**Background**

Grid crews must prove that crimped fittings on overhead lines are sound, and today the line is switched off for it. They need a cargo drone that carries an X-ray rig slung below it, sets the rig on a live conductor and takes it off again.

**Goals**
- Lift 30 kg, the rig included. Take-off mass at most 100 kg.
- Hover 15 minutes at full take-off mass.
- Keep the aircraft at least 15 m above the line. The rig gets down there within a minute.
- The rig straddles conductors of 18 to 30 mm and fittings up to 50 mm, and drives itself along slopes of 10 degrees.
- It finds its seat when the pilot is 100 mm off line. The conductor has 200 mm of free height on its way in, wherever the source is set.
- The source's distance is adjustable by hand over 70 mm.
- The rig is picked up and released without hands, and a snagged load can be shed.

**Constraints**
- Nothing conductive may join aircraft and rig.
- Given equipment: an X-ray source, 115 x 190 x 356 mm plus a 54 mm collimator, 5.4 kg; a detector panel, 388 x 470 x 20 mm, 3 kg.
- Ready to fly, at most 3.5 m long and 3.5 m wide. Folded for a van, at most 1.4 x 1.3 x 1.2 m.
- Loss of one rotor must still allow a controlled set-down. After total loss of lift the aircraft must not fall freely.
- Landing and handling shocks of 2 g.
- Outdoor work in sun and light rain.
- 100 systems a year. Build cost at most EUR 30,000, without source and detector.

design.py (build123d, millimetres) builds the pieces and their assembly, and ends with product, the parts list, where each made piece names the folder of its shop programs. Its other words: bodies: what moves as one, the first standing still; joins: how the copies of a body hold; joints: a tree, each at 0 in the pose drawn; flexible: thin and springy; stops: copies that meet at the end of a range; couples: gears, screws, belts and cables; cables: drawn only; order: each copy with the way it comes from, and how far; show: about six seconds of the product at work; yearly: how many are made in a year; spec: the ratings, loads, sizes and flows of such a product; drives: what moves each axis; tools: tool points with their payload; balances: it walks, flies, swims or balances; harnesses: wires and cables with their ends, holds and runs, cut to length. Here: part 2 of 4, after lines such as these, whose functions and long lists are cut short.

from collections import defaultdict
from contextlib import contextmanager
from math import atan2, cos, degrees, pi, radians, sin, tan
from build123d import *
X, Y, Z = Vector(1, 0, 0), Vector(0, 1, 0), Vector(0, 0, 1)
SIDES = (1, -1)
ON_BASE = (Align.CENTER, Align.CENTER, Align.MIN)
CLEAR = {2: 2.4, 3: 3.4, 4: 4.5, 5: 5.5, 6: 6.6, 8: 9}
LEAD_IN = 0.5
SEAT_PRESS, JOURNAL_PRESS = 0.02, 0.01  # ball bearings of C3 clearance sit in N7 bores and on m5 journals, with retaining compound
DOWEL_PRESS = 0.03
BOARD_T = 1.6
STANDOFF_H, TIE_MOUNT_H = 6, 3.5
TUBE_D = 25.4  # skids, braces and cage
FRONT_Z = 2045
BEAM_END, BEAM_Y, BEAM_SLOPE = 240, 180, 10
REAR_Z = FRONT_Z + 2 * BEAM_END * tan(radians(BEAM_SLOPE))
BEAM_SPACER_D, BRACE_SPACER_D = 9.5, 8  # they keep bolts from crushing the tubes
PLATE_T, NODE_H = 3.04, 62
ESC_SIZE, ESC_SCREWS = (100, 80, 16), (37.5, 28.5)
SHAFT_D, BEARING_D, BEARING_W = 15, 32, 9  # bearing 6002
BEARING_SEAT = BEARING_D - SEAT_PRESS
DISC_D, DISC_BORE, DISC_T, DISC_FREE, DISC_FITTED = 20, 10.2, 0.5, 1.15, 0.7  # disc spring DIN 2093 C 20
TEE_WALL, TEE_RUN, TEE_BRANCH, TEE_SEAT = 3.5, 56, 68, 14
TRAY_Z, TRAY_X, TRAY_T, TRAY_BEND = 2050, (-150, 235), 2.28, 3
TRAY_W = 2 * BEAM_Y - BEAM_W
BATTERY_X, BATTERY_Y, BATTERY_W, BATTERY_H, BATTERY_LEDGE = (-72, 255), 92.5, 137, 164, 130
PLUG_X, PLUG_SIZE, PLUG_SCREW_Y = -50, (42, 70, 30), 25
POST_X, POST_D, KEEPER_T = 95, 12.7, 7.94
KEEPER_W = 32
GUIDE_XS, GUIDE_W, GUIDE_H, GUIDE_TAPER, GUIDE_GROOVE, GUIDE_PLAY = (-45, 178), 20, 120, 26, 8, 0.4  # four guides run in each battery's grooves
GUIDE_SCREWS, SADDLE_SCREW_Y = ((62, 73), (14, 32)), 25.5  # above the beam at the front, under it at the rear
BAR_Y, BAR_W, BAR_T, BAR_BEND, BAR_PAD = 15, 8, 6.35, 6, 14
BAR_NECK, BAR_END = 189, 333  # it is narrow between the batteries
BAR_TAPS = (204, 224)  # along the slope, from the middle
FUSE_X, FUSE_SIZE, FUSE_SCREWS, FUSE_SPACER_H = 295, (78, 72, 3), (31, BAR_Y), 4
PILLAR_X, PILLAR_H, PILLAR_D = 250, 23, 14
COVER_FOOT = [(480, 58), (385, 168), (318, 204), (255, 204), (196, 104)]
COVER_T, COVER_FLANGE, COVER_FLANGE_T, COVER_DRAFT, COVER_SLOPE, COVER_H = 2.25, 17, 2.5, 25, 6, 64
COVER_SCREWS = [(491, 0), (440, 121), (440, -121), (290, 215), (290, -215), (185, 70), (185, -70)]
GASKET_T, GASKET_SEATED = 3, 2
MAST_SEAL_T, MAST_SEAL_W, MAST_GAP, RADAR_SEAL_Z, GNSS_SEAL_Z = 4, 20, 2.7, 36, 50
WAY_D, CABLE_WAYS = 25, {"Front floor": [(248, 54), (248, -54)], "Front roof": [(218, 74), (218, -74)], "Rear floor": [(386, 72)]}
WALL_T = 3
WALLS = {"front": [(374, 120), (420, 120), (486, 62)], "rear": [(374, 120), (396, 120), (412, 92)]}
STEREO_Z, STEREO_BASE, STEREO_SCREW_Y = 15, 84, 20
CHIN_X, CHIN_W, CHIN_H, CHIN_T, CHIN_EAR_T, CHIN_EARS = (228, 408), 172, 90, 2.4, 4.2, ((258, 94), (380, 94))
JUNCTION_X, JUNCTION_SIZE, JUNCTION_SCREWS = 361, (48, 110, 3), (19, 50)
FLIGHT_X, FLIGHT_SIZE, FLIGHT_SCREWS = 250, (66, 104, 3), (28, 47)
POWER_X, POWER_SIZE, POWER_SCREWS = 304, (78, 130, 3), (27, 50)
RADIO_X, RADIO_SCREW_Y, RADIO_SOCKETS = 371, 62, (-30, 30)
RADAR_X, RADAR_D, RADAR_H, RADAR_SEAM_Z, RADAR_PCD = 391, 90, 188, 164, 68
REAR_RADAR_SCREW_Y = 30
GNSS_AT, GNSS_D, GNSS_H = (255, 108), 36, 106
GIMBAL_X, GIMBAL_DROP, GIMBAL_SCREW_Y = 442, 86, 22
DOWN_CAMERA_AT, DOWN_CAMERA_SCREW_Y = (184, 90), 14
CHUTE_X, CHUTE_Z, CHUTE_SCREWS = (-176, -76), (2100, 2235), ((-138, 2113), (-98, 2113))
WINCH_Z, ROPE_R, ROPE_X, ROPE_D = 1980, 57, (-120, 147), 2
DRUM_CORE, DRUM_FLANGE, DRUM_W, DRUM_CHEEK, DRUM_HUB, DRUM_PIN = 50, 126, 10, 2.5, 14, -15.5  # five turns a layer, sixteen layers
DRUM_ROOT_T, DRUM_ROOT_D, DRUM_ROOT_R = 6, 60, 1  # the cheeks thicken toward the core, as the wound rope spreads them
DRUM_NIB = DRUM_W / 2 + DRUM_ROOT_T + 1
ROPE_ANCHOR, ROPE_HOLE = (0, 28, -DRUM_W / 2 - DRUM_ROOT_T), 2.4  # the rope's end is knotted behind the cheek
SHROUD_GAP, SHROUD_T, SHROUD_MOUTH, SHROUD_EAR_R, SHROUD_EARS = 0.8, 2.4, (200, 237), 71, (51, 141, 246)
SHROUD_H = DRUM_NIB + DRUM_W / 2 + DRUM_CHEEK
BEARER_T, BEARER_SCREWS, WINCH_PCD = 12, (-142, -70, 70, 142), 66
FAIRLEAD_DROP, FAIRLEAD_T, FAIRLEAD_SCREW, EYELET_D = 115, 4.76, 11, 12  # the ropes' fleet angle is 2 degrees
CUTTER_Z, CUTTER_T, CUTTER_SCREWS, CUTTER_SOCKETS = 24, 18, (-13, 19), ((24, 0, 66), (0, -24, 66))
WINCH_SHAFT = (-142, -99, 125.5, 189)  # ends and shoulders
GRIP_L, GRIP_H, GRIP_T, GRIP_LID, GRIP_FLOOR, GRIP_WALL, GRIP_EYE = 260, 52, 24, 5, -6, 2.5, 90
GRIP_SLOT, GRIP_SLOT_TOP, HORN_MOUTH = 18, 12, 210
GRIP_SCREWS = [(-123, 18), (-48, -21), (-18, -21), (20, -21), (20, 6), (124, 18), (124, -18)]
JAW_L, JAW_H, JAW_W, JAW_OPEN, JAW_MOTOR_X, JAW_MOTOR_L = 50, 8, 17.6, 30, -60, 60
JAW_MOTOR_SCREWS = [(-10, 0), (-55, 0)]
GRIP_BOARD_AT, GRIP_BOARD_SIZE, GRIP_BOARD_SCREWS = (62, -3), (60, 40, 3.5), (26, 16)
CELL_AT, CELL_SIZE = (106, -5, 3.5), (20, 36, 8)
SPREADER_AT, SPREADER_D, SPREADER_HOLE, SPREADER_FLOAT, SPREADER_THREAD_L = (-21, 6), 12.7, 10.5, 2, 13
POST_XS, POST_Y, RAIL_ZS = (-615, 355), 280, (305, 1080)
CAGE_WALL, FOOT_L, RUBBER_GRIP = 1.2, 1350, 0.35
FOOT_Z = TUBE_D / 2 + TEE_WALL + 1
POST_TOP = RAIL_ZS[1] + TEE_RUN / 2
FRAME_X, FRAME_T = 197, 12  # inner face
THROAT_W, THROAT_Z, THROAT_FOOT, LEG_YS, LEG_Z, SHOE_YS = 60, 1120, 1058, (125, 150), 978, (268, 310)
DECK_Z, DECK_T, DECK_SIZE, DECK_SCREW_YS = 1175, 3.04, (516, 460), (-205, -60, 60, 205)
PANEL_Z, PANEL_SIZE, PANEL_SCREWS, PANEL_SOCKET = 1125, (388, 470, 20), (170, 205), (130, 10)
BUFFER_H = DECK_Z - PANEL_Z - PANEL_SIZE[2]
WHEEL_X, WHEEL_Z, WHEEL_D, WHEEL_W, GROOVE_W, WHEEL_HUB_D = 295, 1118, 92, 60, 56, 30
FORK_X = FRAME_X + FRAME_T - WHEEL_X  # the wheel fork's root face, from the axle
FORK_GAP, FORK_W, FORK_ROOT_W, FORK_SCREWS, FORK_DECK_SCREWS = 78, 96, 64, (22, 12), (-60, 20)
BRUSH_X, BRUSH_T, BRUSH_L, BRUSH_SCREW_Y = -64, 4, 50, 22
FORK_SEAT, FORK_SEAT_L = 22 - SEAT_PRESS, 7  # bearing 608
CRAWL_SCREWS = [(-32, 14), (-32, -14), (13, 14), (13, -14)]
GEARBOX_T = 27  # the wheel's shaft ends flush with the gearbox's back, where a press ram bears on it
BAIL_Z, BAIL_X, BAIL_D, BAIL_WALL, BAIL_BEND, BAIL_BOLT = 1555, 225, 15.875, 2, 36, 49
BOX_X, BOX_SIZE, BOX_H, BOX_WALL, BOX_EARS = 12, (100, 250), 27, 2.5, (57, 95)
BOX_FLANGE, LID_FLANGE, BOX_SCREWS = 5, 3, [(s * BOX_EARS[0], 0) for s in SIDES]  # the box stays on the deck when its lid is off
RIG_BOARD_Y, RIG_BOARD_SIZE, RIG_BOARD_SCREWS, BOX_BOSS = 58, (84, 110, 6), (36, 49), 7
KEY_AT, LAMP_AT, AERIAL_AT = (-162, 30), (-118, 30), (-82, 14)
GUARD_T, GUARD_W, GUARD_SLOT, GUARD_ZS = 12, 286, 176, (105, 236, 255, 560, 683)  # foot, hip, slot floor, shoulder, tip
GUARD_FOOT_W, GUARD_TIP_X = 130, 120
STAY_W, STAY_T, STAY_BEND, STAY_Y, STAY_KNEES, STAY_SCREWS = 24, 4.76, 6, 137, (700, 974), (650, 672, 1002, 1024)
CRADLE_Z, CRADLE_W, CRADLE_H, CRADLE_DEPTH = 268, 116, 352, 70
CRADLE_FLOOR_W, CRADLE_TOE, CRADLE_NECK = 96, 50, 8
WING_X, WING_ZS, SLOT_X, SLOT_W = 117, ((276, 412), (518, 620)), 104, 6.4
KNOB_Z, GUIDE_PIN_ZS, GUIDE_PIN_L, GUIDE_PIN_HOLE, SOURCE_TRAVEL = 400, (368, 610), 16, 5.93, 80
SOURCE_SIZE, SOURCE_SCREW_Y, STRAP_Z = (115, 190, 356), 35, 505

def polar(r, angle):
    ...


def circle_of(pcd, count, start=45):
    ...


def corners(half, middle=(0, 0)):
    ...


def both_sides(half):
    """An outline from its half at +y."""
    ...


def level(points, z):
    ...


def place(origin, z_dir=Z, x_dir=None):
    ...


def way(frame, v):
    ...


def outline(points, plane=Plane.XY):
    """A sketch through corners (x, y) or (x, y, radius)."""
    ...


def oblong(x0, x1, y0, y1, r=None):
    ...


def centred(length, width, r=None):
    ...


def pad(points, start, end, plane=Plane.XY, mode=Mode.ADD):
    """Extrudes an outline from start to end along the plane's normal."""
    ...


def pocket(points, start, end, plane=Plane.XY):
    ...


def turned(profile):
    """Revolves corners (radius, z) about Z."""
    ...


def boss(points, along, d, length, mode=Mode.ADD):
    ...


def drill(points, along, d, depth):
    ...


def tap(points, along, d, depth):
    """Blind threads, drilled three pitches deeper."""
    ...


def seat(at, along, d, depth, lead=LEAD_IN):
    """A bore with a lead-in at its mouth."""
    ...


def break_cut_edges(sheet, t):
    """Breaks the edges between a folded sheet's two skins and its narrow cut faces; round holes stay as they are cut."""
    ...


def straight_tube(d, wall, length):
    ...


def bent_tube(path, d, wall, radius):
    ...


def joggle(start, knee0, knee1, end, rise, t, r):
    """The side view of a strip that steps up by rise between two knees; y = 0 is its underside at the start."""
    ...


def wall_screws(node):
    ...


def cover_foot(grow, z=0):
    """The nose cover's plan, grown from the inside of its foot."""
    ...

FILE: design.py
def make_battery():
    (x0, x1), w, h = BATTERY_X, BATTERY_W / 2, BATTERY_H
    with BuildPart() as pack:
        pad([(x0, 4), (x1, 4), (x1, h, 14), (110, h, 200), (x0, h - 16, 14)], -w, w, Plane.XZ)
        pad(oblong(x0, x1, -w, w, 10), 0, h, mode=Mode.INTERSECT)
        for s in SIDES:
            pad(oblong(x0 + 12, x1 - 12, s * 57, s * 65), 0, 4)  # runners
            pocket(oblong(POST_X - KEEPER_W / 2 - 1, POST_X + KEEPER_W / 2 + 1, s * 48, s * 90, 8), BATTERY_LEDGE, h)  # the keeper can't turn in these notches
            for x in GUIDE_XS:
                pocket(oblong(x - GUIDE_W / 2 - GUIDE_PLAY, x + GUIDE_W / 2 + GUIDE_PLAY, s * (w - GUIDE_GROOVE), s * w), 0, GUIDE_H + 2)
            for z in (30, 55, 80, 105):
                pocket(oblong(x0 + 25, x1 - 25, s * (w - 2), s * w), z, z + 12)  # cooling ribs
            pocket(oblong(20, 190, s * 11, s * 38, 8), h - 34, h)  # either side of the handle
        pocket(oblong(35, 175, -12, 12), h - 34, h - 18)
        pocket(oblong(x0, PLUG_X + PLUG_SIZE[0] / 2 + 0.5, -PLUG_SIZE[1] / 2 - 0.5, PLUG_SIZE[1] / 2 + 0.5), 0, PLUG_SIZE[2])
        drill([(PLUG_X, y, PLUG_SIZE[2]) for y in (-21, -7, 7, 21)], Z, 8, 16)
    return pack.part


def make_battery_socket():
    with BuildPart() as socket:
        pad(centred(*PLUG_SIZE[:2], 5), 0, PLUG_SIZE[2])
        boss([(0, y, PLUG_SIZE[2]) for y in (-21, -7, 7, 21)], Z, 8, 14)
        chamfer(socket.edges().group_by(Axis.Z)[-1], 1.5)
        drill([(0, s * PLUG_SCREW_Y, 0) for s in SIDES], Z, 5, 12)
    return socket.part


POST_H, POST_THREAD_L = BATTERY_LEDGE - 1, 18


def make_battery_post():
    with BuildPart() as post:
        turned(oblong(0, POST_D / 2, 0, POST_H))
        tap([(0, 0, 0)], Z, 8, POST_THREAD_L)
        tap([(0, 0, POST_H)], -Z, 8, POST_THREAD_L)
    return post.part


def make_battery_keeper():
    with BuildPart() as keeper:
        pad(centred(KEEPER_W, 82, 10), 0, KEEPER_T)
        drill([(0, 0, 0)], Z, CLEAR[8], KEEPER_T)
    return keeper.part


GUIDE_T = TRAY_W / 2 - TRAY_T - BATTERY_Y - BATTERY_W / 2 + GUIDE_GROOVE - GUIDE_PLAY
SADDLE_W = 2 * (BATTERY_Y - BATTERY_W / 2 + GUIDE_GROOVE - GUIDE_PLAY)
GUIDE_KNEE = GUIDE_H - GUIDE_TAPER
GUIDE_SIDE = [(s * x, z) for s in SIDES for x, z in ((GUIDE_W / 2, 0), (GUIDE_W / 2, GUIDE_KNEE), (2, GUIDE_H))[::s]]


def make_battery_guide():
    """y = 0 lies on the tray's wall. Its tip centres the battery 75 mm before the plug engages."""
    with BuildPart() as guide:
        pad([(0, 0), (GUIDE_T, 0), (GUIDE_T, GUIDE_KNEE), (1.5, GUIDE_H), (0, GUIDE_H)], -GUIDE_W / 2, GUIDE_W / 2, Plane.YZ)
        pad(GUIDE_SIDE, -GUIDE_T, 0, Plane.XZ, Mode.INTERSECT)
        pocket([(0, 0), (TRAY_BEND, 0), (0, TRAY_BEND)], -GUIDE_W / 2, GUIDE_W / 2, Plane.YZ)
        drill([(0, 0, z) for zs in GUIDE_SCREWS for z in zs], Y, 3.3, GUIDE_T)
    return guide.part


def make_busbar_saddle():
    """It guides both batteries, and keeps them and the post off the busbars."""
    w, slot = SADDLE_W / 2, BAR_W / 2 + 0.5
    with BuildPart() as saddle:
        pad([(s * y, z) for s in SIDES for y, z in ((w, 0), (w, GUIDE_KNEE), (w - 14, GUIDE_H))[::s]], -GUIDE_W / 2, GUIDE_W / 2, Plane.YZ)
        pad(GUIDE_SIDE, -w, w, Plane.XZ, Mode.INTERSECT)
        for y in (BAR_Y, -BAR_Y):
            pocket([(y - slot, 0), (y + slot, 0), (y + slot, 71), (y + 2, 74), (y - 2, 74), (y - slot, 71)], -GUIDE_W / 2, GUIDE_W / 2, Plane.YZ)
        drill([(0, s * SADDLE_SCREW_Y, 0) for s in SIDES], Z, 3.3, 16)
    return saddle.part


BAR_PLAN = both_sides([(s * x, y, 2) for s in SIDES for x, y in ((BAR_END, BAR_PAD / 2), (BAR_NECK + 7, BAR_PAD / 2), (BAR_NECK, BAR_W / 2))[::s]])


def busbar_holes():
    """(place on the top face, diameter) of each hole; the bar's origin is the middle of its slope."""
    half, top = (REAR_Z - FRONT_Z) / 2, BAR_T / 2
    ends = [(Pos(s * x, 0, s * half + top), d) for s in SIDES for x, d in ((PILLAR_X, CLEAR[4]), (FUSE_X - FUSE_SCREWS[0], 5), (FUSE_X + FUSE_SCREWS[0], 5))]
    return ends + [(Rot(Y=-BEAM_SLOPE) * Pos(-x, 0, top), 6) for x in BAR_TAPS]


def make_busbar():
    rise = REAR_Z - FRONT_Z
    with BuildPart() as bar:
        pad(joggle(-BAR_END, -BEAM_END, BEAM_END, BAR_END, rise, BAR_T, BAR_BEND), -BAR_PAD, BAR_PAD, Plane.XZ.shift_origin((0, 0, -(rise + BAR_T) / 2)))
        pad(BAR_PLAN, -rise, rise, mode=Mode.INTERSECT)
        for at, d in busbar_holes():
            drill([at.position], way(at, -Z), d, BAR_T)
    return bar.part


def make_busbar_pillar():
    with BuildPart() as pillar:
        turned(oblong(2, PILLAR_D / 2, 0, PILLAR_H))
    return pillar.part


# Covers

def cover_body(grow):
    """The nose cover as a solid, grown from its inside: a faceted cap whose top falls toward the nose."""
    top = Plane(Pos(COVER_FOOT[-1][0], 0, COVER_H) * Rot(Y=COVER_SLOPE)).offset(grow)
    with BuildPart() as body:
        extrude(cover_foot(grow / cos(radians(COVER_DRAFT))), COVER_H + 6, taper=COVER_DRAFT)
        split(bisect_by=top, keep=Keep.BOTTOM)
        fillet(body.faces().filter_by(top).sort_by(Axis.Z)[-1].edges(), 10 + grow)
    return body.part


def make_nose_cover():
    with BuildPart() as cover:
        extrude(cover_foot(COVER_FLANGE), COVER_FLANGE_T)
        add(cover_body(COVER_T))
        add(cover_body(0), mode=Mode.SUBTRACT)
        drill([(RADAR_X, 0, 0)], Z, RADAR_D + 2 * MAST_GAP, 2 * COVER_H)
        drill(level(both_sides([GNSS_AT]), 0), Z, GNSS_D + 2 * MAST_GAP, 2 * COVER_H)
        drill(level(COVER_SCREWS, 0), Z, CLEAR[3], COVER_FLANGE_T)
    return cover.part


def make_cover_gasket():
    with BuildPart() as gasket:
        extrude(cover_foot(COVER_FLANGE), GASKET_T)
        extrude(cover_foot(2), GASKET_T, mode=Mode.SUBTRACT)
        drill(level(COVER_SCREWS, 0), Z, CLEAR[3], GASKET_T)
    return gasket.part


def make_radar_seal():
    return straight_tube(RADAR_D + 2 * MAST_SEAL_T, MAST_SEAL_T, MAST_SEAL_W)


def make_antenna_seal():
    return straight_tube(GNSS_D + 2 * MAST_SEAL_T, MAST_SEAL_T, MAST_SEAL_W)


def chin_body(inset, depth):
    """The chin as a solid, hanging from z = 0."""
    rows = [(0, 0), (depth / CHIN_H, -depth)]
    with BuildPart() as body:
        loft([outline(oblong(CHIN_X[0] + 30 * f + inset, CHIN_X[1] - 8 * f - inset, 12 * f + inset - CHIN_W / 2, CHIN_W / 2 - 12 * f - inset, 18 - inset), Plane.XY.offset(z)) for f, z in rows], ruled=True)
        chamfer(body.faces().sort_by(Axis.Z)[0].edges(), 8 - inset / 2)
    return body.part


def make_chin_cover():
    with BuildPart() as chin:
        add(chin_body(0, CHIN_H))
        for x, y in CHIN_EARS:
            pad(oblong(x - 7, x + 7, -y - 7, y + 7, 6), -CHIN_EAR_T, 0)
        add(chin_body(CHIN_T, CHIN_H - CHIN_T), mode=Mode.SUBTRACT)
        drill(level(both_sides(CHIN_EARS), 0), -Z, CLEAR[3] + 0.2, CHIN_EAR_T)
        for x, y in ((CHIN_X[0], 24), (CHIN_X[0], -28), (CHIN_X[1], -58)):
            pocket(oblong(y - 7, y + 7, -16, 10, 6), x - 12, x + 12, Plane.YZ)  # cable notches
    return chin.part


def end_wall(node):
    (x0, y0), (x1, y1), (x2, y2) = WALLS[node]
    t = WALL_T
    with BuildPart() as wall:
        pad(both_sides([(x2, y2, 12), (x1, y1, 12), (x0, y0)]), 0, NODE_H - 0.4)
        pocket(both_sides([(x2 - t, y2 - t / 2.5, 9), (x1 - t / 2.5, y1 - t, 9), (x0, y0 - t)]), 0, NODE_H)
        boss(level(wall_screws(node), 0), Z, 13, 20)
        drill(level(wall_screws(node), 0), Z, 3.3, 16)
        drill([(x2, s * STEREO_BASE / 2, NODE_H / 2 + STEREO_Z) for s in SIDES], -X, 17, t)
        drill([(x2, s * STEREO_SCREW_Y, NODE_H / 2 + STEREO_Z) for s in SIDES], -X, CLEAR[3], t)
        pocket(oblong(x0 - 10, x0 + 14, -10, 12, 6), -y0, y0, Plane.XZ)  # the lock switches' leads
    return wall.part


def make_nose_wall():
    return end_wall("front")


def make_tail_wall():
    return end_wall("rear")


# Boards

def bare_board(size, holes, d=3.2):
    with BuildPart() as board:
        pad(centred(*size), 0, BOARD_T)
        drill(level(holes, 0), Z, d, BOARD_T)
    return board.part


def make_motor_controller():
    return bare_board(ESC_SIZE, corners(ESC_SCREWS))


def make_junction_board():
    return bare_board(JUNCTION_SIZE, corners(JUNCTION_SCREWS))


def make_fuse_board():
    return bare_board(FUSE_SIZE, corners(FUSE_SCREWS), 5.3)


def make_flight_controller():
    return bare_board(FLIGHT_SIZE, corners(FLIGHT_SCREWS))


def make_distribution_board():
    return bare_board(POWER_SIZE, corners(POWER_SCREWS))


def make_gripper_board():
    return bare_board(GRIP_BOARD_SIZE, corners(GRIP_BOARD_SCREWS), 2.2)


def make_rig_controller():
    return bare_board(RIG_BOARD_SIZE, corners(RIG_BOARD_SCREWS))


# Bought sensors

def gh_socket(at, out, row):
    """The recess of a JST GH 4 socket."""
    with Locations(place(at, -out, row)):
        Box(6.6, 4.6, 3.5, align=ON_BASE, mode=Mode.SUBTRACT)


def make_front_radar():
    r = RADAR_D / 2
    with BuildPart() as radar:
        turned([(0, 0), (r, 0), (r, 70), (r - 2, 71), (r - 2, 74), (r, 75), (r - 3, RADAR_H, 14), (0, RADAR_H)])
        revolve(outline(oblong(r - 3.5, r, RADAR_SEAM_Z, RADAR_SEAM_Z + 0.8), Plane.XZ), Axis.Z, mode=Mode.SUBTRACT)  # the cap's seam
        drill(level(circle_of(RADAR_D - 16, 4), RADAR_SEAM_Z + 8), Z, 8, RADAR_H)  # its screws' recesses
        drill(level(circle_of(RADAR_PCD, 3, 0), 0), Z, 4, 10)
        gh_socket((0, 0, 0), -Z, Y)
    return radar.part


def make_rear_radar():
    """It hangs under the brace, whose axis is the origin."""
    with BuildPart() as radar:
        boss([(0, -70, -68)], Y, RADAR_D, 140)
        fillet(radar.edges().filter_by(GeomType.CIRCLE), 12)
        pad([(-13, -6), (13, -6), (34, -42), (-34, -42)], -42, 42, Plane.XZ)
        drill([(0, -50, 0)], Y, TUBE_D, 100)
        drill([(0, s * REAR_RADAR_SCREW_Y, 0) for s in SIDES], -Z, 5, 26)
        drill([(0, s * REAR_RADAR_SCREW_Y, 0) for s in SIDES], -Z, BRACE_SPACER_D + 0.4, TUBE_D / 2)
    return radar.part


def make_stereo_camera():
    """x = 0 lies on the inside of the wall."""
    with BuildPart() as camera:
        pad(centred(108, 24, 6), -18, 0, Plane.YZ)
        boss([(0, s * STEREO_BASE / 2, 0) for s in SIDES], X, 16, 4)
        drill([(4, s * STEREO_BASE / 2, 0) for s in SIDES], -X, 11, 1)
        drill([(0, s * STEREO_SCREW_Y, 0) for s in SIDES], -X, 3, 7)
        gh_socket((-18, 0, 4), -X, Y)
    return camera.part


def make_satellite_antenna():
    with BuildPart() as antenna:
        turned([(0, 0), (GNSS_D / 2, 0), (GNSS_D / 2, 78, 1), (GNSS_D / 2 - 2, 78), (GNSS_D / 2 - 2.5, GNSS_H, 4), (0, GNSS_H)])
        drill([(0, 0, 0)], Z, 6, 15)
        gh_socket((GNSS_D / 2, 0, 36), X, Y)
    return antenna.part


def make_gimbal_yoke():
    """The tilt axis is y."""
    with BuildPart() as yoke:
        pad(centred(44, 76, 8), GIMBAL_DROP - 14, GIMBAL_DROP)
        pad([(-17, GIMBAL_DROP - 14), (-17, -17, 16), (17, -17, 16), (17, GIMBAL_DROP - 14)], -36, 36, Plane.XZ)
        pocket(oblong(-23, 23, -30, 40, 8), -20, 20, Plane.YZ)
        drill([(0, -30, 0)], Y, 12.06, 60)
        drill([(0, s * GIMBAL_SCREW_Y, GIMBAL_DROP) for s in SIDES], -Z, 4, 10)
    return yoke.part


def make_gimbal_camera():
    with BuildPart() as camera:
        boss([(0, -22.5, 0)], Y, 50, 45)
        fillet(camera.edges().filter_by(GeomType.CIRCLE), 6)
        boss([(0, -29.9, 0)], Y, 12, 59.8)
        boss([(0, 0, 0)], X, 26, 31)
        drill([(31, 0, 0)], -X, 19, 2)
    return camera.part


def make_down_camera():
    """It hangs from z = 0 by its neck."""
    with BuildPart() as camera:
        pad(oblong(-93, 17, -35, 35, 10), -117, -47)
        fillet(camera.edges().group_by(Axis.Z)[0], 4)
        pad(centred(30, 44, 6), -47, 0)
        drill([(-50, 0, -117)], Z, 36, 3)
        drill([(0, s * DOWN_CAMERA_SCREW_Y, 0) for s in SIDES], -Z, 4, 10)
    return camera.part


def make_radio():
    """It stands on two feet at z = 0."""
    with BuildPart() as radio:
        pad(centred(40, 104, 4), 4, 26)
        for s in SIDES:
            pad(oblong(-6, 6, s * 55, s * (RADIO_SCREW_Y + 5)), 0, 7)
            pad(oblong(-6, 6, s * 50, s * 55), 4, 7)
        drill([(0, s * RADIO_SCREW_Y, 0) for s in SIDES], Z, CLEAR[3], 7)
        for y in RADIO_SOCKETS:
            gh_socket((0, y, 26), Z, Y)
    return radio.part


def make_parachute():
    (x0, x1), h, w = CHUTE_X, CHUTE_Z[1] - CHUTE_Z[0], TRAY_W / 2 - TRAY_T
    with BuildPart() as case:
        pad([(x0, 0, 4), (x1, 0, 4), (x1, h, 8), (x0 + 50, h - 22, 40), (x0, h - 82, 12)], -w, w, Plane.XZ)
        for s in SIDES:
            drill([(x, s * w, z - CHUTE_Z[0]) for x, z in CHUTE_SCREWS], -Y * s, 5, 12)
    return case.part


# Winch: z along the shaft

BEARER_TOP = TRAY_Z - TRAY_T - WINCH_Z
BEARER_CABLE_HOLE = (65, 48)
SHROUD_SCREWS = [polar(SHROUD_EAR_R, angle) for angle in SHROUD_EARS]


def make_winch_bearer():
    top, a, b = BEARER_TOP, -152 - ROPE_R, 152 - ROPE_R
    with BuildPart() as bearer:
        pad([(a, top), (a, top - 20, 4), (-92, top - 26, 30), (-ROPE_R - 20, -FAIRLEAD_DROP, 4), (28 - ROPE_R, -FAIRLEAD_DROP, 4), (-14, -50, 30), (42, -40, 30), (50, 26, 20),
             (b, 36, 8), (b, top)], 0, BEARER_T)
        pocket([(-77, 32, 8), (-42, 32, 8), (-42, -82, 8), (-66, -82, 8)], 0, BEARER_T)
        drill(level(SHROUD_SCREWS + [(y - ROPE_R, CUTTER_Z - FAIRLEAD_T - FAIRLEAD_DROP) for y in CUTTER_SCREWS], 0), Z, 4, BEARER_T)
        seat((0, 0, 0), Z, BEARING_SEAT, BEARING_W)
        drill([(0, 0, 0)], Z, BEARING_D - 4, BEARER_T)
        drill(level(circle_of(WINCH_PCD, 4), 0), Z, CLEAR[4], BEARER_T)
        drill(level(circle_of(WINCH_PCD, 4), 0), Z, 7.5, 4)
        drill([(*BEARER_CABLE_HOLE, 0)], Z, 18, BEARER_T)
        tap([(y - ROPE_R, top, BEARER_T / 2) for y in BEARER_SCREWS], -Y, 5, 11)
        tap([(s * FAIRLEAD_SCREW - ROPE_R, -FAIRLEAD_DROP, BEARER_T / 2) for s in SIDES], Y, 5, 11)
    return bearer.part


FAIRLEAD_HOLES = [(DRUM_NIB + BEARER_T / 2, s * FAIRLEAD_SCREW, 0) for s in SIDES]


def make_fairlead():
    """The rope runs along z."""
    back = DRUM_NIB + BEARER_T + 2
    with BuildPart() as fairlead:
        pad(both_sides([(back, 20, 5), (4, 20, 10), (-13, 9, 8)]), 0, FAIRLEAD_T)
        drill([(0, 0, 0)], Z, EYELET_D + 0.2, FAIRLEAD_T)
        drill(FAIRLEAD_HOLES, Z, CLEAR[5], FAIRLEAD_T)
    return fairlead.part


def make_rope_eyelet():
    with BuildPart() as eyelet:
        turned([(2.5, -6, 2), (EYELET_D / 2, -6, 0.5), (EYELET_D / 2, 0), (8, 0), (8, 2.5, 1), (2.5, 2.5, 4)])
    return eyelet.part


def make_rope_cutter():
    """The rope runs along z, through the slot that its hot wire sweeps."""
    with BuildPart() as cutter:
        pad(oblong(DRUM_NIB - CUTTER_T, DRUM_NIB, CUTTER_SCREWS[0] - 6, CUTTER_SCREWS[1] + 6, 1), -9, 7)
        pocket(oblong(-3, 3, -5, 12, 2.5), -9, 7)
        drill([(DRUM_NIB, y, 0) for y in CUTTER_SCREWS], -X, CLEAR[4], CUTTER_T)
    return cutter.part


def make_drum_shroud():
    """It lies closer to the flanges than the rope is thick, so a slack rope stays on its drum."""
    r = DRUM_FLANGE / 2 + SHROUD_GAP
    with BuildPart() as shroud:
        with BuildSketch():
            Circle(r + SHROUD_T)
            for angle in SHROUD_EARS:
                add(Rot(Z=angle) * outline([(r, -5), (SHROUD_EAR_R + 5, -5, 4.5), (SHROUD_EAR_R + 5, 5, 4.5), (r, 5)]))
            Circle(r, mode=Mode.SUBTRACT)
        extrude(amount=SHROUD_H)
        pocket([(0, 0), *[polar(2 * r, angle) for angle in SHROUD_MOUTH]], 0, SHROUD_H)
        drill(level(SHROUD_SCREWS, 0), Z, CLEAR[4], SHROUD_H)
    return shroud.part


def winch_shaft_profile():
    (a, b, c, d), r = WINCH_SHAFT, (SHAFT_D + JOURNAL_PRESS) / 2
    return [(0, a), (r - LEAD_IN, a), (r, a + LEAD_IN), (r, b), (9.525, b), (9.525, c), (r, c), (r, d - LEAD_IN), (r - LEAD_IN, d), (0, d)]


def make_winch_shaft():
    with BuildPart() as shaft:
        turned(winch_shaft_profile())
        pocket(oblong(5.5, 10, -10, 10), WINCH_SHAFT[3] - 17, WINCH_SHAFT[3])  # the driving flat
        drill([(-10, 0, x + DRUM_PIN) for x in ROPE_X], X, 4, 20)
    return shaft.part


def winch_drum_profile():
    w, r, flange = DRUM_W / 2, SHAFT_D / 2 + 0.02, DRUM_FLANGE / 2
    back, root = -w - DRUM_CHEEK, w + DRUM_ROOT_T
    return [(r, back - DRUM_HUB), (13, back - DRUM_HUB), (13, -root), (DRUM_ROOT_D / 2, -root), (flange, back), (flange, -w), (DRUM_CORE / 2, -w, DRUM_ROOT_R),
            (DRUM_CORE / 2, w, DRUM_ROOT_R), (flange, w), (flange, -back), (DRUM_ROOT_D / 2, root), (10, root), (10, DRUM_NIB), (r, DRUM_NIB)]


def make_winch_drum():
    with BuildPart() as drum:
        turned(winch_drum_profile())
        drill([(-15, 0, DRUM_PIN)], X, 4 - DOWEL_PRESS, 30)
        drill([ROPE_ANCHOR], Z, ROPE_HOLE, DRUM_ROOT_T)
    return drum.part


def make_wound_rope():
    w = DRUM_W / 2
    with BuildPart() as rope:
        turned([(DRUM_CORE / 2, -w, DRUM_ROOT_R), (ROPE_R, -w), (ROPE_R, w), (DRUM_CORE / 2, w, DRUM_ROOT_R)])
    return rope.part


def make_winch_actuator():
    with BuildPart() as case:
        turned([(18.05, 0), (44, 0), (44, 22), (42, 23), (42, 26), (44, 27), (44, 66, 5), (0, 66), (0, 22.1), (18.05, 22.1)])
        drill(level(circle_of(WINCH_PCD, 4), 0), Z, 4, 10)
        with Locations(*CUTTER_SOCKETS):
            Box(4.3, 7.3, 13, mode=Mode.SUBTRACT)  # Micro-Fit 2
    return case.part


def make_winch_output():
    with BuildPart() as hub:
        turned(oblong(0, 18, 1.5, 22))
        with BuildSketch():
            Circle(SHAFT_D / 2 + 0.01)
            add(outline(oblong(5.51, 10, -10, 10)), mode=Mode.SUBTRACT)
        extrude(amount=19, mode=Mode.SUBTRACT)
    return hub.part


# Grippers: the origin is the axis of the bail

JAW_AXIS = (-(BAIL_D + JAW_H) / 2, (GRIP_FLOOR + GRIP_T / 2) / 2)  # y and z


def gripper_plan(mouth):
    """The outline of hook and lid: a bar with a slot that opens downward; mouth holds the corners at its +x side."""
    half = [(GRIP_L / 2, GRIP_H / 2, 8), (GRIP_L / 2, -GRIP_H / 2, 8), *mouth, (GRIP_SLOT / 2, GRIP_SLOT_TOP, 8.5)]
    return half + [(-x, y, r) for x, y, r in reversed(half)]


def make_gripper_hook():
    """The jaw bridges the slot under the bail and lies on both cheeks. Drawn back, it leaves nothing under the bail."""
    t, h, y, (bx, by) = GRIP_T / 2, GRIP_H / 2, JAW_AXIS[0], GRIP_BOARD_AT
    room, left = h - GRIP_WALL, bx - GRIP_BOARD_SIZE[0] / 2 - 0.5
    stem = [(60, h - 2), (60, h), (36, h, 12), (9, h + 20, 30), (9, GRIP_EYE + 10, 8)]
    with BuildPart() as hook:
        pad(gripper_plan([(GRIP_SLOT / 2, -h, 3)]), -t, t)
        pad(stem + [(-p[0], *p[1:]) for p in reversed(stem)], -5, 5)
        pocket(oblong(JAW_MOTOR_X - 10, JAW_MOTOR_X + JAW_OPEN + JAW_L, y - JAW_H / 2 - 0.03, y + JAW_H / 2 + 0.2, 3.3), GRIP_FLOOR, t)
        pocket(oblong(JAW_MOTOR_X - JAW_MOTOR_L - 0.2, JAW_MOTOR_X + 0.2, y - 8.2, y + 8.2, 3.3), GRIP_FLOOR, t)
        pocket([(-116, room, 4), (-116, y, 4), (-84, y, 4), (-84, 1, 4), (-left, 1, 4), (-left, room, 4)], GRIP_FLOOR, t)
        pocket(oblong(-left - 10, left + 10, room - 6.6, room, 3.25), t - 6, t)  # the actuator's lead
        pocket(oblong(left, 2 * bx - left, -room, room, 3.5), GRIP_FLOOR, t)
        pocket([(x + CELL_AT[0], y + CELL_AT[1], r) for x, y, r in centred(CELL_SIZE[0] + 0.4, CELL_SIZE[1] + 0.4, 3.5)], CELL_AT[2], t)
        pocket([(bx, room), (bx, room - 7), (CELL_AT[0] - 5, room - 7, 1), (CELL_AT[0] - 5, 0), (CELL_AT[0] + 5, 0), (CELL_AT[0] + 5, room, 6)], CELL_AT[2], t)  # the cell's lead
        pocket(oblong(bx - 22, bx + 22, -room, room, 3.5), GRIP_FLOOR - 3, t)
        pocket(oblong(bx - 17, bx + 16, GRIP_FLOOR - 1, GRIP_FLOOR + 7.5, 3.3), room, h, Plane.XZ)  # USB-C plug and switch; it faces down, out of the rain
        drill([(0, GRIP_EYE, -t)], Z, 8, GRIP_T)  # holds the rope's stopper knot
        drill([(0, GRIP_EYE, 0)], Y, ROPE_HOLE, 12)
        drill([(*SPREADER_AT, -t)], Z, SPREADER_HOLE, GRIP_T)
        drill([(JAW_MOTOR_X + x, y, -t) for x, _ in JAW_MOTOR_SCREWS], Z, CLEAR[2], t)
        drill(level(corners(GRIP_BOARD_SCREWS, (bx, by)), -t), Z, 2, t)
        tap(level(GRIP_SCREWS, t), -Z, 3, 13)
    return hook.part


def make_gripper_lid():
    """Its horns lead the bail into the slot."""
    h, x = GRIP_H / 2, HORN_MOUTH / 2
    tip = GRIP_SLOT / 2 - x - h
    with BuildPart() as lid:
        pad(gripper_plan([(52, -h, 6), (x + 11, tip + 13, 5), (x, tip, 5), (GRIP_SLOT / 2, -h, 10)]), 0, GRIP_LID)
        drill([(*SPREADER_AT, 0)], Z, SPREADER_HOLE, GRIP_LID)
        drill(level(GRIP_SCREWS, 0), Z, CLEAR[3] + 0.2, GRIP_LID)
    return lid.part


def make_gripper_jaw():
    h = JAW_H / 2
    with BuildPart() as jaw:
        pad([(0, -h), (JAW_L, -h, 3.5), (JAW_L, h, 3.5), (0, h)], -JAW_W / 2, JAW_W / 2)
        tap([(0, 0, 0)], X, 4, 10)
    return jaw.part


def make_jaw_motor():
    """Its rod leaves along x."""
    foot = GRIP_FLOOR - JAW_AXIS[1]
    with BuildPart() as motor:
        pad(oblong(-JAW_MOTOR_L, 0, -8, 8, 3.5), foot, 8)
        drill([(0, 0, 0)], -X, 6.06, JAW_OPEN + 21)
        drill(level(JAW_MOTOR_SCREWS, foot), Z, 2, 5)
    return motor.part


def make_jaw_shaft():
    with BuildPart() as rod:
        boss([(-20, 0, 0)], X, 6, JAW_OPEN + 20)
        boss([(JAW_OPEN, 0, 0)], X, 4, 8)
    return rod.part


def make_gripper_cell():
    with BuildPart() as cell:
        pad(centred(*CELL_SIZE[:2], 3.5), 0, CELL_SIZE[2])
    return cell.part


GRIP_STACK = GRIP_T + GRIP_LID
SPREADER_L = ROPE_X[1] - ROPE_X[0] + GRIP_STACK + SPREADER_FLOAT
SPREADER_NECK = SPREADER_L - GRIP_STACK - 2 * SPREADER_FLOAT


def spreader_profile():
    """It keeps both slots in line. One end is clamped in the rear gripper; the other has play in the front one, so that the ropes share the load."""
    tight, free, r, c = SPREADER_HOLE / 2 - 0.05, SPREADER_HOLE / 2 - 0.5, SPREADER_D / 2, LEAD_IN
    return [(0, 0), (tight - c, 0), (tight, c), (tight, GRIP_STACK), (r, GRIP_STACK), (r, SPREADER_NECK), (free, SPREADER_NECK), (free, SPREADER_L - c), (free - c, SPREADER_L), (0, SPREADER_L)]


def make_spreader():
    with BuildPart() as bar:
        turned(spreader_profile())
        tap([(0, 0, 0)], Z, 6, SPREADER_THREAD_L)
        tap([(0, 0, SPREADER_L)], -Z, 6, SPREADER_THREAD_L)
    return bar.part


# Cage

POST_L = POST_TOP - FOOT_Z - TEE_SEAT
RAIL_L = POST_XS[1] - POST_XS[0] - 2 * TEE_SEAT
UPRIGHT_L = RAIL_ZS[1] - RAIL_ZS[0] - 2 * TEE_SEAT


def make_cage_post():
    return straight_tube(TUBE_D, CAGE_WALL, POST_L)


def make_cage_rail():
    return straight_tube(TUBE_D, CAGE_WALL, RAIL_L)

def make_cage_upright():
    return straight_tube(TUBE_D, CAGE_WALL, UPRIGHT_L)


def make_cage_foot():
    return straight_tube(TUBE_D, CAGE_WALL, FOOT_L)


def make_foot_cap():
    with BuildPart() as cap:
        turned([(0, 0), (TUBE_D / 2 - RUBBER_GRIP, 0), (TUBE_D / 2 - RUBBER_GRIP, -30), (FOOT_Z, -30), (FOOT_Z, 6, 4), (0, 6)])
    return cap.part


def make_post_plug():
    shank = TUBE_D / 2 - CAGE_WALL + RUBBER_GRIP
    with BuildPart() as plug:
        turned([(0, 4), (TUBE_D / 2, 4, 2), (TUBE_D / 2, 0), (shank, 0), (shank, -11), (10.5, -12), (9.5, -12), (9.5, 1), (0, 1)])
    return plug.part


# Head

FRAME_CABLE_HOLE = (100, 1156)
FORK_BOLTS = corners(FORK_SCREWS, (0, (THROAT_Z + DECK_Z) / 2))
DECK_FORK_SCREWS = corners((WHEEL_X + FORK_DECK_SCREWS[0], FORK_DECK_SCREWS[1]))


def make_head_frame():
    """x across the conductor, y the height over the floor. It is open below; its shoes rest on the cage's top rails, and the slopes under them centre it there."""
    w, shoe = THROAT_W / 2, RAIL_ZS[1] + TUBE_D / 2
    half = [(DECK_SIZE[1] / 2, DECK_Z, 10), (SHOE_YS[1], shoe + 22, 10), (SHOE_YS[1], shoe, 4), (SHOE_YS[0], shoe, 5), (LEG_YS[1], LEG_Z, 10), (LEG_YS[0], LEG_Z, 10),
            (w, THROAT_FOOT, 20), (w, THROAT_Z, 20)]
    with BuildPart() as frame:
        pad(half + [(-x, y, r) for x, y, r in reversed(half)], 0, FRAME_T)
        for s in SIDES:
            pocket([(s * x, z, 8) for x, z in ((62, 1130), (62, 1088), (106, 1044), (176, 1044), (246, 1116), (232, 1130))], 0, FRAME_T)
        tap([(x, DECK_Z, FRAME_T / 2) for x in DECK_SCREW_YS], -Y, 5, 15)
        drill(level(FORK_BOLTS + [(STAY_Y, z) for z in STAY_SCREWS[2:]], 0), Z, CLEAR[5], FRAME_T)
        drill([(*FRAME_CABLE_HOLE, 0)], Z, 20, FRAME_T)
    return frame.part


def make_deck():
    """It bonds both wheel forks to the control box, and is the aerial's ground plane."""
    with BuildPart() as deck:
        pad(centred(*DECK_SIZE, 20), 0, DECK_T)
        pocket([(x + BOX_X, y, r) for x, y, r in centred(BOX_SIZE[0] - 2 * BOX_WALL, BOX_SIZE[1] - 2 * BOX_WALL, 7)], 0, DECK_T)
        for window in (oblong(-175, -65, -180, -10, 20), oblong(-175, -65, 70, 180, 20), oblong(88, 175, -180, 180, 20)):
            pocket(window, 0, DECK_T)
        drill([(s * (FRAME_X + FRAME_T / 2), y, 0) for s in SIDES for y in DECK_SCREW_YS], Z, CLEAR[5], DECK_T)
        drill(level(corners(PANEL_SCREWS), 0), Z, CLEAR[6], DECK_T)
        drill([(BOX_X + x, y, 0) for x, y in corners(BOX_EARS) + BOX_SCREWS], Z, CLEAR[4], DECK_T)
        drill([(s * BAIL_X, 0, 0) for s in SIDES], Z, BAIL_D + 1.125, DECK_T)
        drill(level(DECK_FORK_SCREWS, 0), Z, CLEAR[4], DECK_T)
        drill(level([KEY_AT, LAMP_AT, AERIAL_AT], 0), Z, 19.5, DECK_T)
    return deck.part


def make_detector_panel():
    with BuildPart() as panel:
        pad(centred(*PANEL_SIZE[:2], 14), 0, PANEL_SIZE[2])
        chamfer(panel.edges().group_by(Axis.Z)[0], 3)
        pocket(centred(365, 443), 0, 0.5)  # the active area
        drill(level(corners(PANEL_SCREWS), PANEL_SIZE[2]), -Z, 6, 12)
        gh_socket((*PANEL_SOCKET, PANEL_SIZE[2]), Z, Y)
    return panel.part


def make_panel_buffer():
    with BuildPart() as buffer:
        turned([(0, -10), (3, -10), (3, 0), (10, 0), (10, BUFFER_H), (3, BUFFER_H), (3, BUFFER_H - 8), (0, BUFFER_H - 8)])
    return buffer.part


FORK_TOP, FORK_LOW, FORK_CHEEK, BAIL_FOOT = DECK_Z - WHEEL_Z, THROAT_Z - WHEEL_Z, 20, 13


def make_wheel_fork():
    """The axle is y."""
    w, root, h, back = FORK_W / 2, FORK_ROOT_W / 2, FORK_CHEEK, -WHEEL_D / 2 - 6
    with BuildPart() as fork:
        pad([(FORK_X, FORK_LOW), (back, FORK_LOW, 9), (-42, -h, 6), (h, -h, 7), (h, h, 7), (-38, h, 10), (back, FORK_TOP, 4), (FORK_X, FORK_TOP)], -w, w, Plane.XZ)
        pad(both_sides([(h, w), (back + 2, w, 10), (back - 9, root, 7), (FORK_X, root)]), -h, FORK_TOP, mode=Mode.INTERSECT)
        pocket(oblong(back, 40, -FORK_GAP / 2, FORK_GAP / 2, 10), -h, FORK_TOP)
        for s in SIDES:
            seat((0, s * w, 0), -Y * s, FORK_SEAT, FORK_SEAT_L)
        drill([(0, -w, 0)], Y, 19, FORK_W)
        seat((BAIL_X - WHEEL_X, 0, FORK_TOP), -Z, 16, FORK_TOP - BAIL_FOOT)
        drill([(BAIL_X - WHEEL_X, -w, BAIL_BOLT)], Y, CLEAR[5], FORK_W)
        drill([(x, -w, z) for x, z in CRAWL_SCREWS], Y, 4, FORK_W)
        tap([(FORK_X, y, z - WHEEL_Z) for y, z in FORK_BOLTS], X, 5, 10)
        tap(level(both_sides([FORK_DECK_SCREWS]), FORK_TOP), -Z, 4, 11)
        tap([(BRUSH_X, s * BRUSH_SCREW_Y, FORK_LOW) for s in SIDES], Z, 4, 10)
    return fork.part


def make_bonding_brush():
    """It hangs in the throat, so it meets the conductor first and takes the arc. Its bristles are drawn as one strip."""
    with BuildPart() as brush:
        pad(centred(10, 2 * BRUSH_SCREW_Y + 10, 2), -BRUSH_T, 0)
        pad(centred(2, 2 * BRUSH_SCREW_Y - 10), -BRUSH_T - BRUSH_L, -BRUSH_T)
        drill([(0, s * BRUSH_SCREW_Y, 0) for s in SIDES], -Z, CLEAR[4], BRUSH_T)
    return brush.part


HUB_SCREW_Z = 34


def wheel_hub_profile():
    w, end = WHEEL_W / 2, FORK_GAP / 2 - 0.5
    return both_sides([(4.01, end - LEAD_IN), (4.01 + LEAD_IN, end), (11, end), (11, w), (WHEEL_HUB_D / 2, w)])


def make_wheel_hub():
    with BuildPart() as hub:
        turned(wheel_hub_profile())
        drill([(0, 0, HUB_SCREW_Z)], X, 4, 12)
    return hub.part


def make_wheel_tyre():
    """A right-angled groove, as wide as the throat lets the conductor stray."""
    w, r, lip = WHEEL_W / 2, WHEEL_D / 2, GROOVE_W / 2
    with BuildPart() as tyre:
        turned([(WHEEL_HUB_D / 2, -w), (r, 0.3 - w, 0.8), (r, -lip, 1), (r - lip, 0, 9), (r, lip, 1), (r, w - 0.3, 0.8), (WHEEL_HUB_D / 2, w)])
    return tyre.part


def make_crawler_motor():
    with BuildPart() as motor:
        pad(oblong(-38, 19, -20, 20, 5), 0, GEARBOX_T)
        boss([(-38, 0, 16)], -X, 30, 42)
        drill([(0, 0, 0)], Z, 8.06, GEARBOX_T)
        drill([(0, 0, 0)], Z, 16, 1)
        drill(level(CRAWL_SCREWS, 0), Z, CLEAR[4], GEARBOX_T)
    return motor.part


def make_crawler_shaft():
    with BuildPart() as shaft:
        turned([(0, -FORK_W - 4), (3.5, -FORK_W - 4), (4, -FORK_W - 3.5), (4, GEARBOX_T), (0, GEARBOX_T)])
        pocket(oblong(3, 5, -5, 5), HUB_SCREW_Z - FORK_W / 2 - 4, HUB_SCREW_Z - FORK_W / 2 + 4)
    return shaft.part


BAIL_PATH = [Vector(x, 0, z) for x, z in ((-BAIL_X, WHEEL_Z + BAIL_FOOT - BAIL_Z), (-BAIL_X, 0), (BAIL_X, 0), (BAIL_X, WHEEL_Z + BAIL_FOOT - BAIL_Z))]
BAIL_HOLES = [(s * BAIL_X, -BAIL_D / 2, WHEEL_Z + BAIL_BOLT - BAIL_Z) for s in SIDES]


def make_bail():
    with BuildPart() as bail:
        add(bent_tube(BAIL_PATH, BAIL_D, BAIL_WALL, BAIL_BEND))
        drill([Vector(p) - Y for p in BAIL_HOLES], Y, CLEAR[5], BAIL_D + 2)
    return bail.part


BOX_NOTCH_Y = 62


def box_half(flange):
    """The rim lies on z = 0."""
    with BuildPart() as box:
        pad(centred(*BOX_SIZE, 9.5), -BOX_H, 0)
        pad(centred(2 * BOX_EARS[0] + 12, BOX_SIZE[1], 9.5), -flange, 0)
        pocket(centred(BOX_SIZE[0] - 2 * BOX_WALL, BOX_SIZE[1] - 2 * BOX_WALL, 7), BOX_WALL - BOX_H, 0)
    return box.part


def make_box_lid():
    with BuildPart() as lid:
        add(box_half(LID_FLANGE))
        drill(level(corners(BOX_EARS), 0), -Z, CLEAR[4], LID_FLANGE)
        drill(level(BOX_SCREWS, 0), -Z, 8.2, LID_FLANGE)
    return lid.part


def make_control_box():
    floor = BOX_WALL - BOX_H
    with BuildPart() as box:
        add(box_half(BOX_FLANGE))
        drill(level(corners(BOX_EARS) + BOX_SCREWS, 0), -Z, 4, BOX_FLANGE)
        for y, reach in ((RIG_BOARD_Y - RIG_BOARD_SCREWS[1], -4), (RIG_BOARD_Y + RIG_BOARD_SCREWS[1], 4)):
            pad(oblong(BOX_WALL - BOX_SIZE[0] / 2, BOX_SIZE[0] / 2 - BOX_WALL, y - reach, y + reach), floor, floor + BOX_BOSS)  # ribs under the board
        tap(level(corners(RIG_BOARD_SCREWS, (0, RIG_BOARD_Y)), floor + BOX_BOSS), -Z, 3, 5.5)
        fillet([e for e in box.edges().filter_by(Axis.Z) if abs(e.length - BOX_BOSS) < 0.01], 3.5)
        pocket(oblong(-70, 70, BOX_NOTCH_Y - 17, BOX_NOTCH_Y + 17), -10, 0)  # cable ways under the deck
    return box.part


def make_rig_battery():
    with BuildPart() as pack:
        pad(centred(70, 112, 8), 0, 21)
    return pack.part


def make_key_switch():
    with BuildPart() as switch:
        turned([(0, -20), (9.5, -20), (9.5, 0), (16, 0), (16, 22, 3), (0, 22)])
        pad(oblong(-11, 11, 20, 44, 6), -2, 2, Plane.XZ)
    return switch.part


def make_warning_lamp():
    with BuildPart() as lamp:
        turned([(0, -20), (9.5, -20), (9.5, 0), (13, 0), (13, 14), (11, 14), (11, 44, 9), (0, 44)])
    return lamp.part


def make_rig_aerial():
    with BuildPart() as aerial:
        turned([(0, -12), (9.5, -12), (9.5, 0), (14, 0), (12, 24, 6), (0, 24)])
    return aerial.part


def make_panel_nut():
    with BuildPart() as nut:
        with BuildSketch():
            RegularPolygon(11, 6, major_radius=False)
            Circle(9.5, mode=Mode.SUBTRACT)
        extrude(amount=3)
    return nut.part


def make_source_guard():
    """y is the height over the floor."""
    foot, hip, floor, shoulder, tip = GUARD_ZS
    half = [(GUARD_FOOT_W / 2, foot, 12), (GUARD_W / 2, hip, 40), (GUARD_W / 2, shoulder, 80), (GUARD_TIP_X, tip - 48, 20), (GUARD_TIP_X, tip, 3), (GUARD_SLOT / 2, tip, 8), (GUARD_SLOT / 2, floor, 10)]
    with BuildPart() as guard:
        pad(half + [(-x, y, r) for x, y, r in reversed(half)], -GUARD_T / 2, GUARD_T / 2)
        for z, d in ((KNOB_Z, 6), *[(z, GUIDE_PIN_HOLE) for z in GUIDE_PIN_ZS]):
            drill([(s * SLOT_X, z, -GUARD_T / 2) for s in SIDES], Z, d, GUARD_T)
        for s in SIDES:
            tap([(s * GUARD_TIP_X, z, 0) for z in STAY_SCREWS[:2]], -X * s, 5, 17)
    return guard.part


STAY_ENDS, STAY_RISE = (STAY_SCREWS[0] - 9, STAY_SCREWS[3] + 9), FRAME_X - STAY_T - GUARD_TIP_X
STAY_LINE = [(STAY_ENDS[0], 0), (STAY_KNEES[0] + 20, 0, 20), (STAY_KNEES[1] - 20, -STAY_Y, 20), (STAY_ENDS[1], -STAY_Y)]
STAY_PLAN = [(x, y + s * STAY_W / 2, *r) for s in SIDES for x, y, *r in STAY_LINE[::s]]
STAY_HOLES = [(x, -STAY_Y * (x > STAY_KNEES[1])) for x in STAY_SCREWS]


def make_guard_stay():
    """x is the height over the floor; z = 0 lies on the guard's tip. It leads to the frame's far leg, and is turned end for end at the front."""
    with BuildPart() as stay:
        pad(joggle(STAY_ENDS[0], *STAY_KNEES, STAY_ENDS[1], STAY_RISE, STAY_T, STAY_BEND), -STAY_W, STAY_Y + STAY_W, Plane.XZ)
        slope = Plane((STAY_KNEES[0], 0, STAY_T / 2), x_dir=(STAY_KNEES[1] - STAY_KNEES[0], 0, STAY_RISE), z_dir=(-STAY_RISE, 0, STAY_KNEES[1] - STAY_KNEES[0]))
        pad([((x - STAY_KNEES[0]) / slope.x_dir.X, *rest) for x, *rest in STAY_PLAN], -STAY_RISE, STAY_RISE, slope, Mode.INTERSECT)
        drill(level(STAY_HOLES, 0), Z, CLEAR[5], STAY_RISE + STAY_T)
        break_cut_edges(stay, STAY_T)
    return stay.part


SLOT_ZS = [(low - SOURCE_TRAVEL - 3 - CRADLE_Z, high + 3 - CRADLE_Z) for low, high in zip(GUIDE_PIN_ZS, (KNOB_Z, GUIDE_PIN_ZS[1]))]
CRADLE_WINDOW = oblong(12 - CRADLE_W / 2, CRADLE_W / 2 - 12, 30, CRADLE_H - 36, 8)


def make_source_cradle():
    """A hat section whose wings lie behind the guard's cheeks; z = 0 is the top of its floor."""
    w, t, r, back, front = CRADLE_W / 2, TRAY_T, TRAY_BEND, GUARD_T / 2, -CRADLE_DEPTH
    with BuildPart() as cradle:
        pad([(w + t, 0), (w + t, front - t, r + t), (-w - t, front - t, r + t), (-w - t, 0), (-w, 0), (-w, front, r), (w, front, r), (w, 0)], CRADLE_NECK, CRADLE_H)
        pad([(front, CRADLE_NECK), (front, 0, r), (CRADLE_TOE, 0), (CRADLE_TOE, -t), (front - t, -t, r + t), (front - t, CRADLE_NECK)], -CRADLE_FLOOR_W / 2, CRADLE_FLOOR_W / 2, Plane.YZ)
        pocket(CRADLE_WINDOW, CRADLE_DEPTH, CRADLE_DEPTH + t, Plane.XZ)
        for s in SIDES:
            for (low, high), slot in zip(WING_ZS, SLOT_ZS):
                pad([(s * w, 0), (s * w, back + t, r + t), (s * WING_X, back + t), (s * WING_X, back), (s * (w + t), back, r), (s * (w + t), 0)], low - CRADLE_Z, high - CRADLE_Z)
                pocket(oblong(s * SLOT_X - SLOT_W / 2, s * SLOT_X + SLOT_W / 2, *slot, 3), -back - t, -back, Plane.XZ)
        drill([(0, s * SOURCE_SCREW_Y, 0) for s in SIDES], -Z, CLEAR[6], t)
        break_cut_edges(cradle, t)
    return cradle.part


def make_xray_source():
    """It stands on its battery end and fires along +z."""
    w, depth, h = SOURCE_SIZE
    with BuildPart() as source:
        pad(centred(w, 2 * CRADLE_DEPTH, 16), 0, h)
        fillet(source.edges().group_by(Axis.Z)[-1], 12)
        fillet(source.edges().group_by(Axis.Z)[0], 4)
        pad(oblong(40, depth - CRADLE_DEPTH, 50, 215, 18), -13, 13, Plane.YZ)  # handle
        pocket(oblong(CRADLE_DEPTH, depth - CRADLE_DEPTH - 18, 70, 195, 10), -13, 13, Plane.YZ)
        turned([(0, h), (30, h), (30, h + 14), (24, h + 18), (24, h + 54, 4), (17, h + 54), (17, h + 48), (0, h + 48)])  # collimator
        drill([(0, s * SOURCE_SCREW_Y, 0) for s in SIDES], Z, 6, 12)
    return source.part


def make_source_strap():
    w, front = CRADLE_W / 2 + TRAY_T, -CRADLE_DEPTH - TRAY_T
    with BuildPart() as strap:
        pad(oblong(-w - 1.5, w + 1.5, front - 1.5, CRADLE_DEPTH + 1.5, 6.5), -10, 10)
        pocket(oblong(-w, w, front, CRADLE_DEPTH, 5), -10, 10)
    return strap.part


# Standard parts

CAP_HEADS = {2: (3.8, 1.5), 3: (5.5, 2.5), 4: (7, 3), 5: (8.5, 4), 6: (10, 5), 8: (13, 6)}  # ISO 4762: head, key
BUTTON_HEADS = {3: (5.7, 2), 4: (7.6, 2.5), 5: (9.5, 3), 6: (10.5, 4), 8: (14, 5)}  # ISO 7380
LOCK_NUTS = {4: (7, 3.2, 5), 5: (8, 4.7, 6.2), 6: (10, 5.2, 7), 10: (16, 8.4, 11.4), 12: (18, 10.8, 14.4)}  # ISO 7040: flats, hexagon, overall
BEARINGS = {6002: (15, 20.4, 32, 9), 608: (8, 12.5, 22, 7)}  # bore, inner ring, outside, width
SHOULDER_SCREWS = {6: (5, 9.5, 10, 4.5, 3), 10: (8, 13, 16, 7, 5)}  # ISO 7379: thread, its length, head, its height, key
WASHER_M6_T = 1.6


def hexagon(flats, start, end, mode=Mode.ADD):
    pad(circle_of(flats / cos(pi / 6), 6, 0), start, end, mode=mode)


def shank(d, length):
    tip = min(0.12 * d, 0.6)
    return [(0, -length), (d / 2 - tip, -length), (d / 2, tip - length), (d / 2, 0)]


def make_cap_screw(d, length):
    head, key = CAP_HEADS[d]
    with BuildPart() as screw:
        turned([*shank(d, length), (head / 2, 0), (head / 2, 0.9 * d), (head / 2 - 0.08 * d, d), (0, d)])
        hexagon(key, 0.45 * d, d, Mode.SUBTRACT)
    return screw.part


def make_button_screw(d, length):
    head, key = BUTTON_HEADS[d]
    with BuildPart() as screw:
        turned([*shank(d, length), (head / 2, 0), (head / 2, 0.08 * d), (0.4 * head, 0.33 * d), (0.42 * d, 0.55 * d), (0, 0.55 * d)])
        hexagon(key, 0.15 * d, d, Mode.SUBTRACT)
    return screw.part


def make_set_screw(d, length):
    with BuildPart() as screw:
        turned([*shank(d, length), (0, 0)])
        hexagon(d / 2, -0.55 * d, 0, Mode.SUBTRACT)
    return screw.part


def make_tapping_screw(length):
    with BuildPart() as screw:
        turned([(0, -length), (0.4, -length), (2.1, 3.4 - length), (2.1, 0), (4, 0), (4, 2), (2.6, 3.5), (0, 3.5)])
        pocket(centred(4.4, 1), 1.4, 4)
        pocket(centred(1, 4.4), 1.4, 4)
    return screw.part


def make_lock_nut(d):
    flats, body, height = LOCK_NUTS[d]
    with BuildPart() as nut:
        hexagon(flats, 0, body)
        turned([(0, body), (0.47 * flats, body), (0.4 * flats, height), (0, height)])
        drill([(0, 0, 0)], Z, d, height)
    return nut.part


def make_dowel(d, length):
    with BuildPart() as pin:
        boss([(0, 0, 0)], Z, d, length)
        chamfer(pin.edges().filter_by(GeomType.CIRCLE), 0.1 * d)
    return pin.part


def make_shoulder_screw(d, length):
    thread, thread_l, head, head_h, key = SHOULDER_SCREWS[d]
    with BuildPart() as screw:
        turned([*[(r, z - length) for r, z in shank(thread, thread_l)], (d / 2 - 0.01, -length), (d / 2 - 0.01, 0), (head / 2, 0), (head / 2, head_h - 0.6), (head / 2 - 0.6, head_h), (0, head_h)])
        hexagon(key, 0.45 * head_h, head_h, Mode.SUBTRACT)
    return screw.part


def make_washer(bore, d, thickness):
    return straight_tube(d, (d - bore) / 2, thickness)


def make_disc_spring():
    """Drawn unloaded. Its cone leads it in under the fork's cheek, which presses it down."""
    with BuildPart() as spring:
        turned([(DISC_D / 2, 0), (DISC_D / 2, DISC_T), (DISC_BORE / 2, DISC_FREE), (DISC_BORE / 2, DISC_FREE - DISC_T)])
    return spring.part


def make_grommet():
    r = WAY_D / 2
    with BuildPart() as grommet:
        turned([(9.5, -2), (r + 3, -2), (r + 3, 0), (r, 0), (r, PLATE_T), (r + 3, PLATE_T), (r + 3, PLATE_T + 2), (9.5, PLATE_T + 2)])
    return grommet.part


def make_tie_mount():
    """The cable lies along x."""
    with BuildPart() as mount:
        pad(centred(12.5, 12.5, 1.5), 0, 1)
        pad(centred(8, 6), 1, TIE_MOUNT_H)
        pocket(centred(3.2, 6), 1, 2.4)
    return mount.part


def make_standoff():
    with BuildPart() as standoff:
        hexagon(5.5, 0, STANDOFF_H)
        boss([(0, 0, 0)], -Z, 3, 4)
        drill([(0, 0, STANDOFF_H)], -Z, 3, 5)
    return standoff.part


def make_inner_ring(size):
    bore, ring, _, width = BEARINGS[size]
    return straight_tube(ring, (ring - bore) / 2, width)


def make_outer_ring(size):
    _, ring, outside, width = BEARINGS[size]
    shield = outside / 2 - 0.16 * (outside - ring) - 0.8
    with BuildPart() as outer:
        turned([(ring / 2 + 0.05, 0.3), (shield, 0.3), (shield, 0), (outside / 2, 0), (outside / 2, width), (shield, width), (shield, width - 0.3), (ring / 2 + 0.05, width - 0.3)])
    return outer.part


def make_star_knob(d, thread, stud=0):
    """DIN 6336, with a stud or else a threaded bush."""
    with BuildPart() as knob:
        with BuildSketch(Plane.XY.offset(0.325 * d)) as star:
            Circle(d / 2)
            with PolarLocations(0.56 * d, 7):
                Circle(0.15 * d, mode=Mode.SUBTRACT)
            fillet(star.vertices(), 0.06 * d)
        extrude(amount=0.325 * d)
        boss([(0, 0, 0)], Z, thread + 6, 0.325 * d)
        if stud:
            boss([(0, 0, 0)], -Z, thread, stud)
        else:
            drill([(0, 0, 0)], Z, thread, 14)
    return knob.part


# Where each copy goes, what it moves with, and when it is fitted

PLACES, BODIES = defaultdict(list), defaultdict(list)
ORDER, JOINS, JOINTS, STOPS, DRIVES = [], [], [], [], []
BENCHES = [ORDER]


def numbers(v):
    return [round(c, 5) for c in v]


def copy_of(name, at, body):
    PLACES[name].append(at)
    BODIES[body].append(f"{name}-{len(PLACES[name])}")
    return BODIES[body][-1]


def put(copies, come, travel=None):
    """come is a direction, or without a travel a list of moves."""
    BENCHES[-1].append({"put": copies, **({"from": numbers(come), "travel": travel} if travel else {"path": come})})


def fit(name, at, body="frame", come=Z, travel=60, **joins):
    """Fits one copy; come is the side that it comes from, in its own coordinates."""
    this = copy_of(name, at, body)
    put([this], way(at, come), travel)
    JOINS.extend([this, other, kind] for kind, other in joins.items())
    return this


def fit_all(name, frame, points, out=Z, body="frame", travel=20):
    """Fits like copies side by side, each with its z along out."""
    these = [copy_of(name, frame * place(p, out), body) for p in points]
    put(these, way(frame, out), travel)
    return these


def screws(kind, d, length, frame, points, out=Z, body="frame"):
    return fit_all(f"{kind} screw M{d}x{length}", frame, points, out, body, length + 2)


def bolts(kind, d, length, grip, frame, points, out=Z, body="frame"):
    screws(kind, d, length, frame, points, out, body)
    fit_all(f"Lock nut M{d}", frame, [Vector(p) - out * grip for p in points], -out, body, round(length - grip + 2))


def bearing(size, at, housing, body, turning, join="press"):
    """Puts a ball bearing in from its own +z side."""
    rings = [copy_of(f"Bearing {size} outer", at, body), copy_of(f"Bearing {size} inner", at, turning)]
    put(rings, way(at, Z), 20)
    JOINS.append([rings[0], housing, join])
    return rings[1]
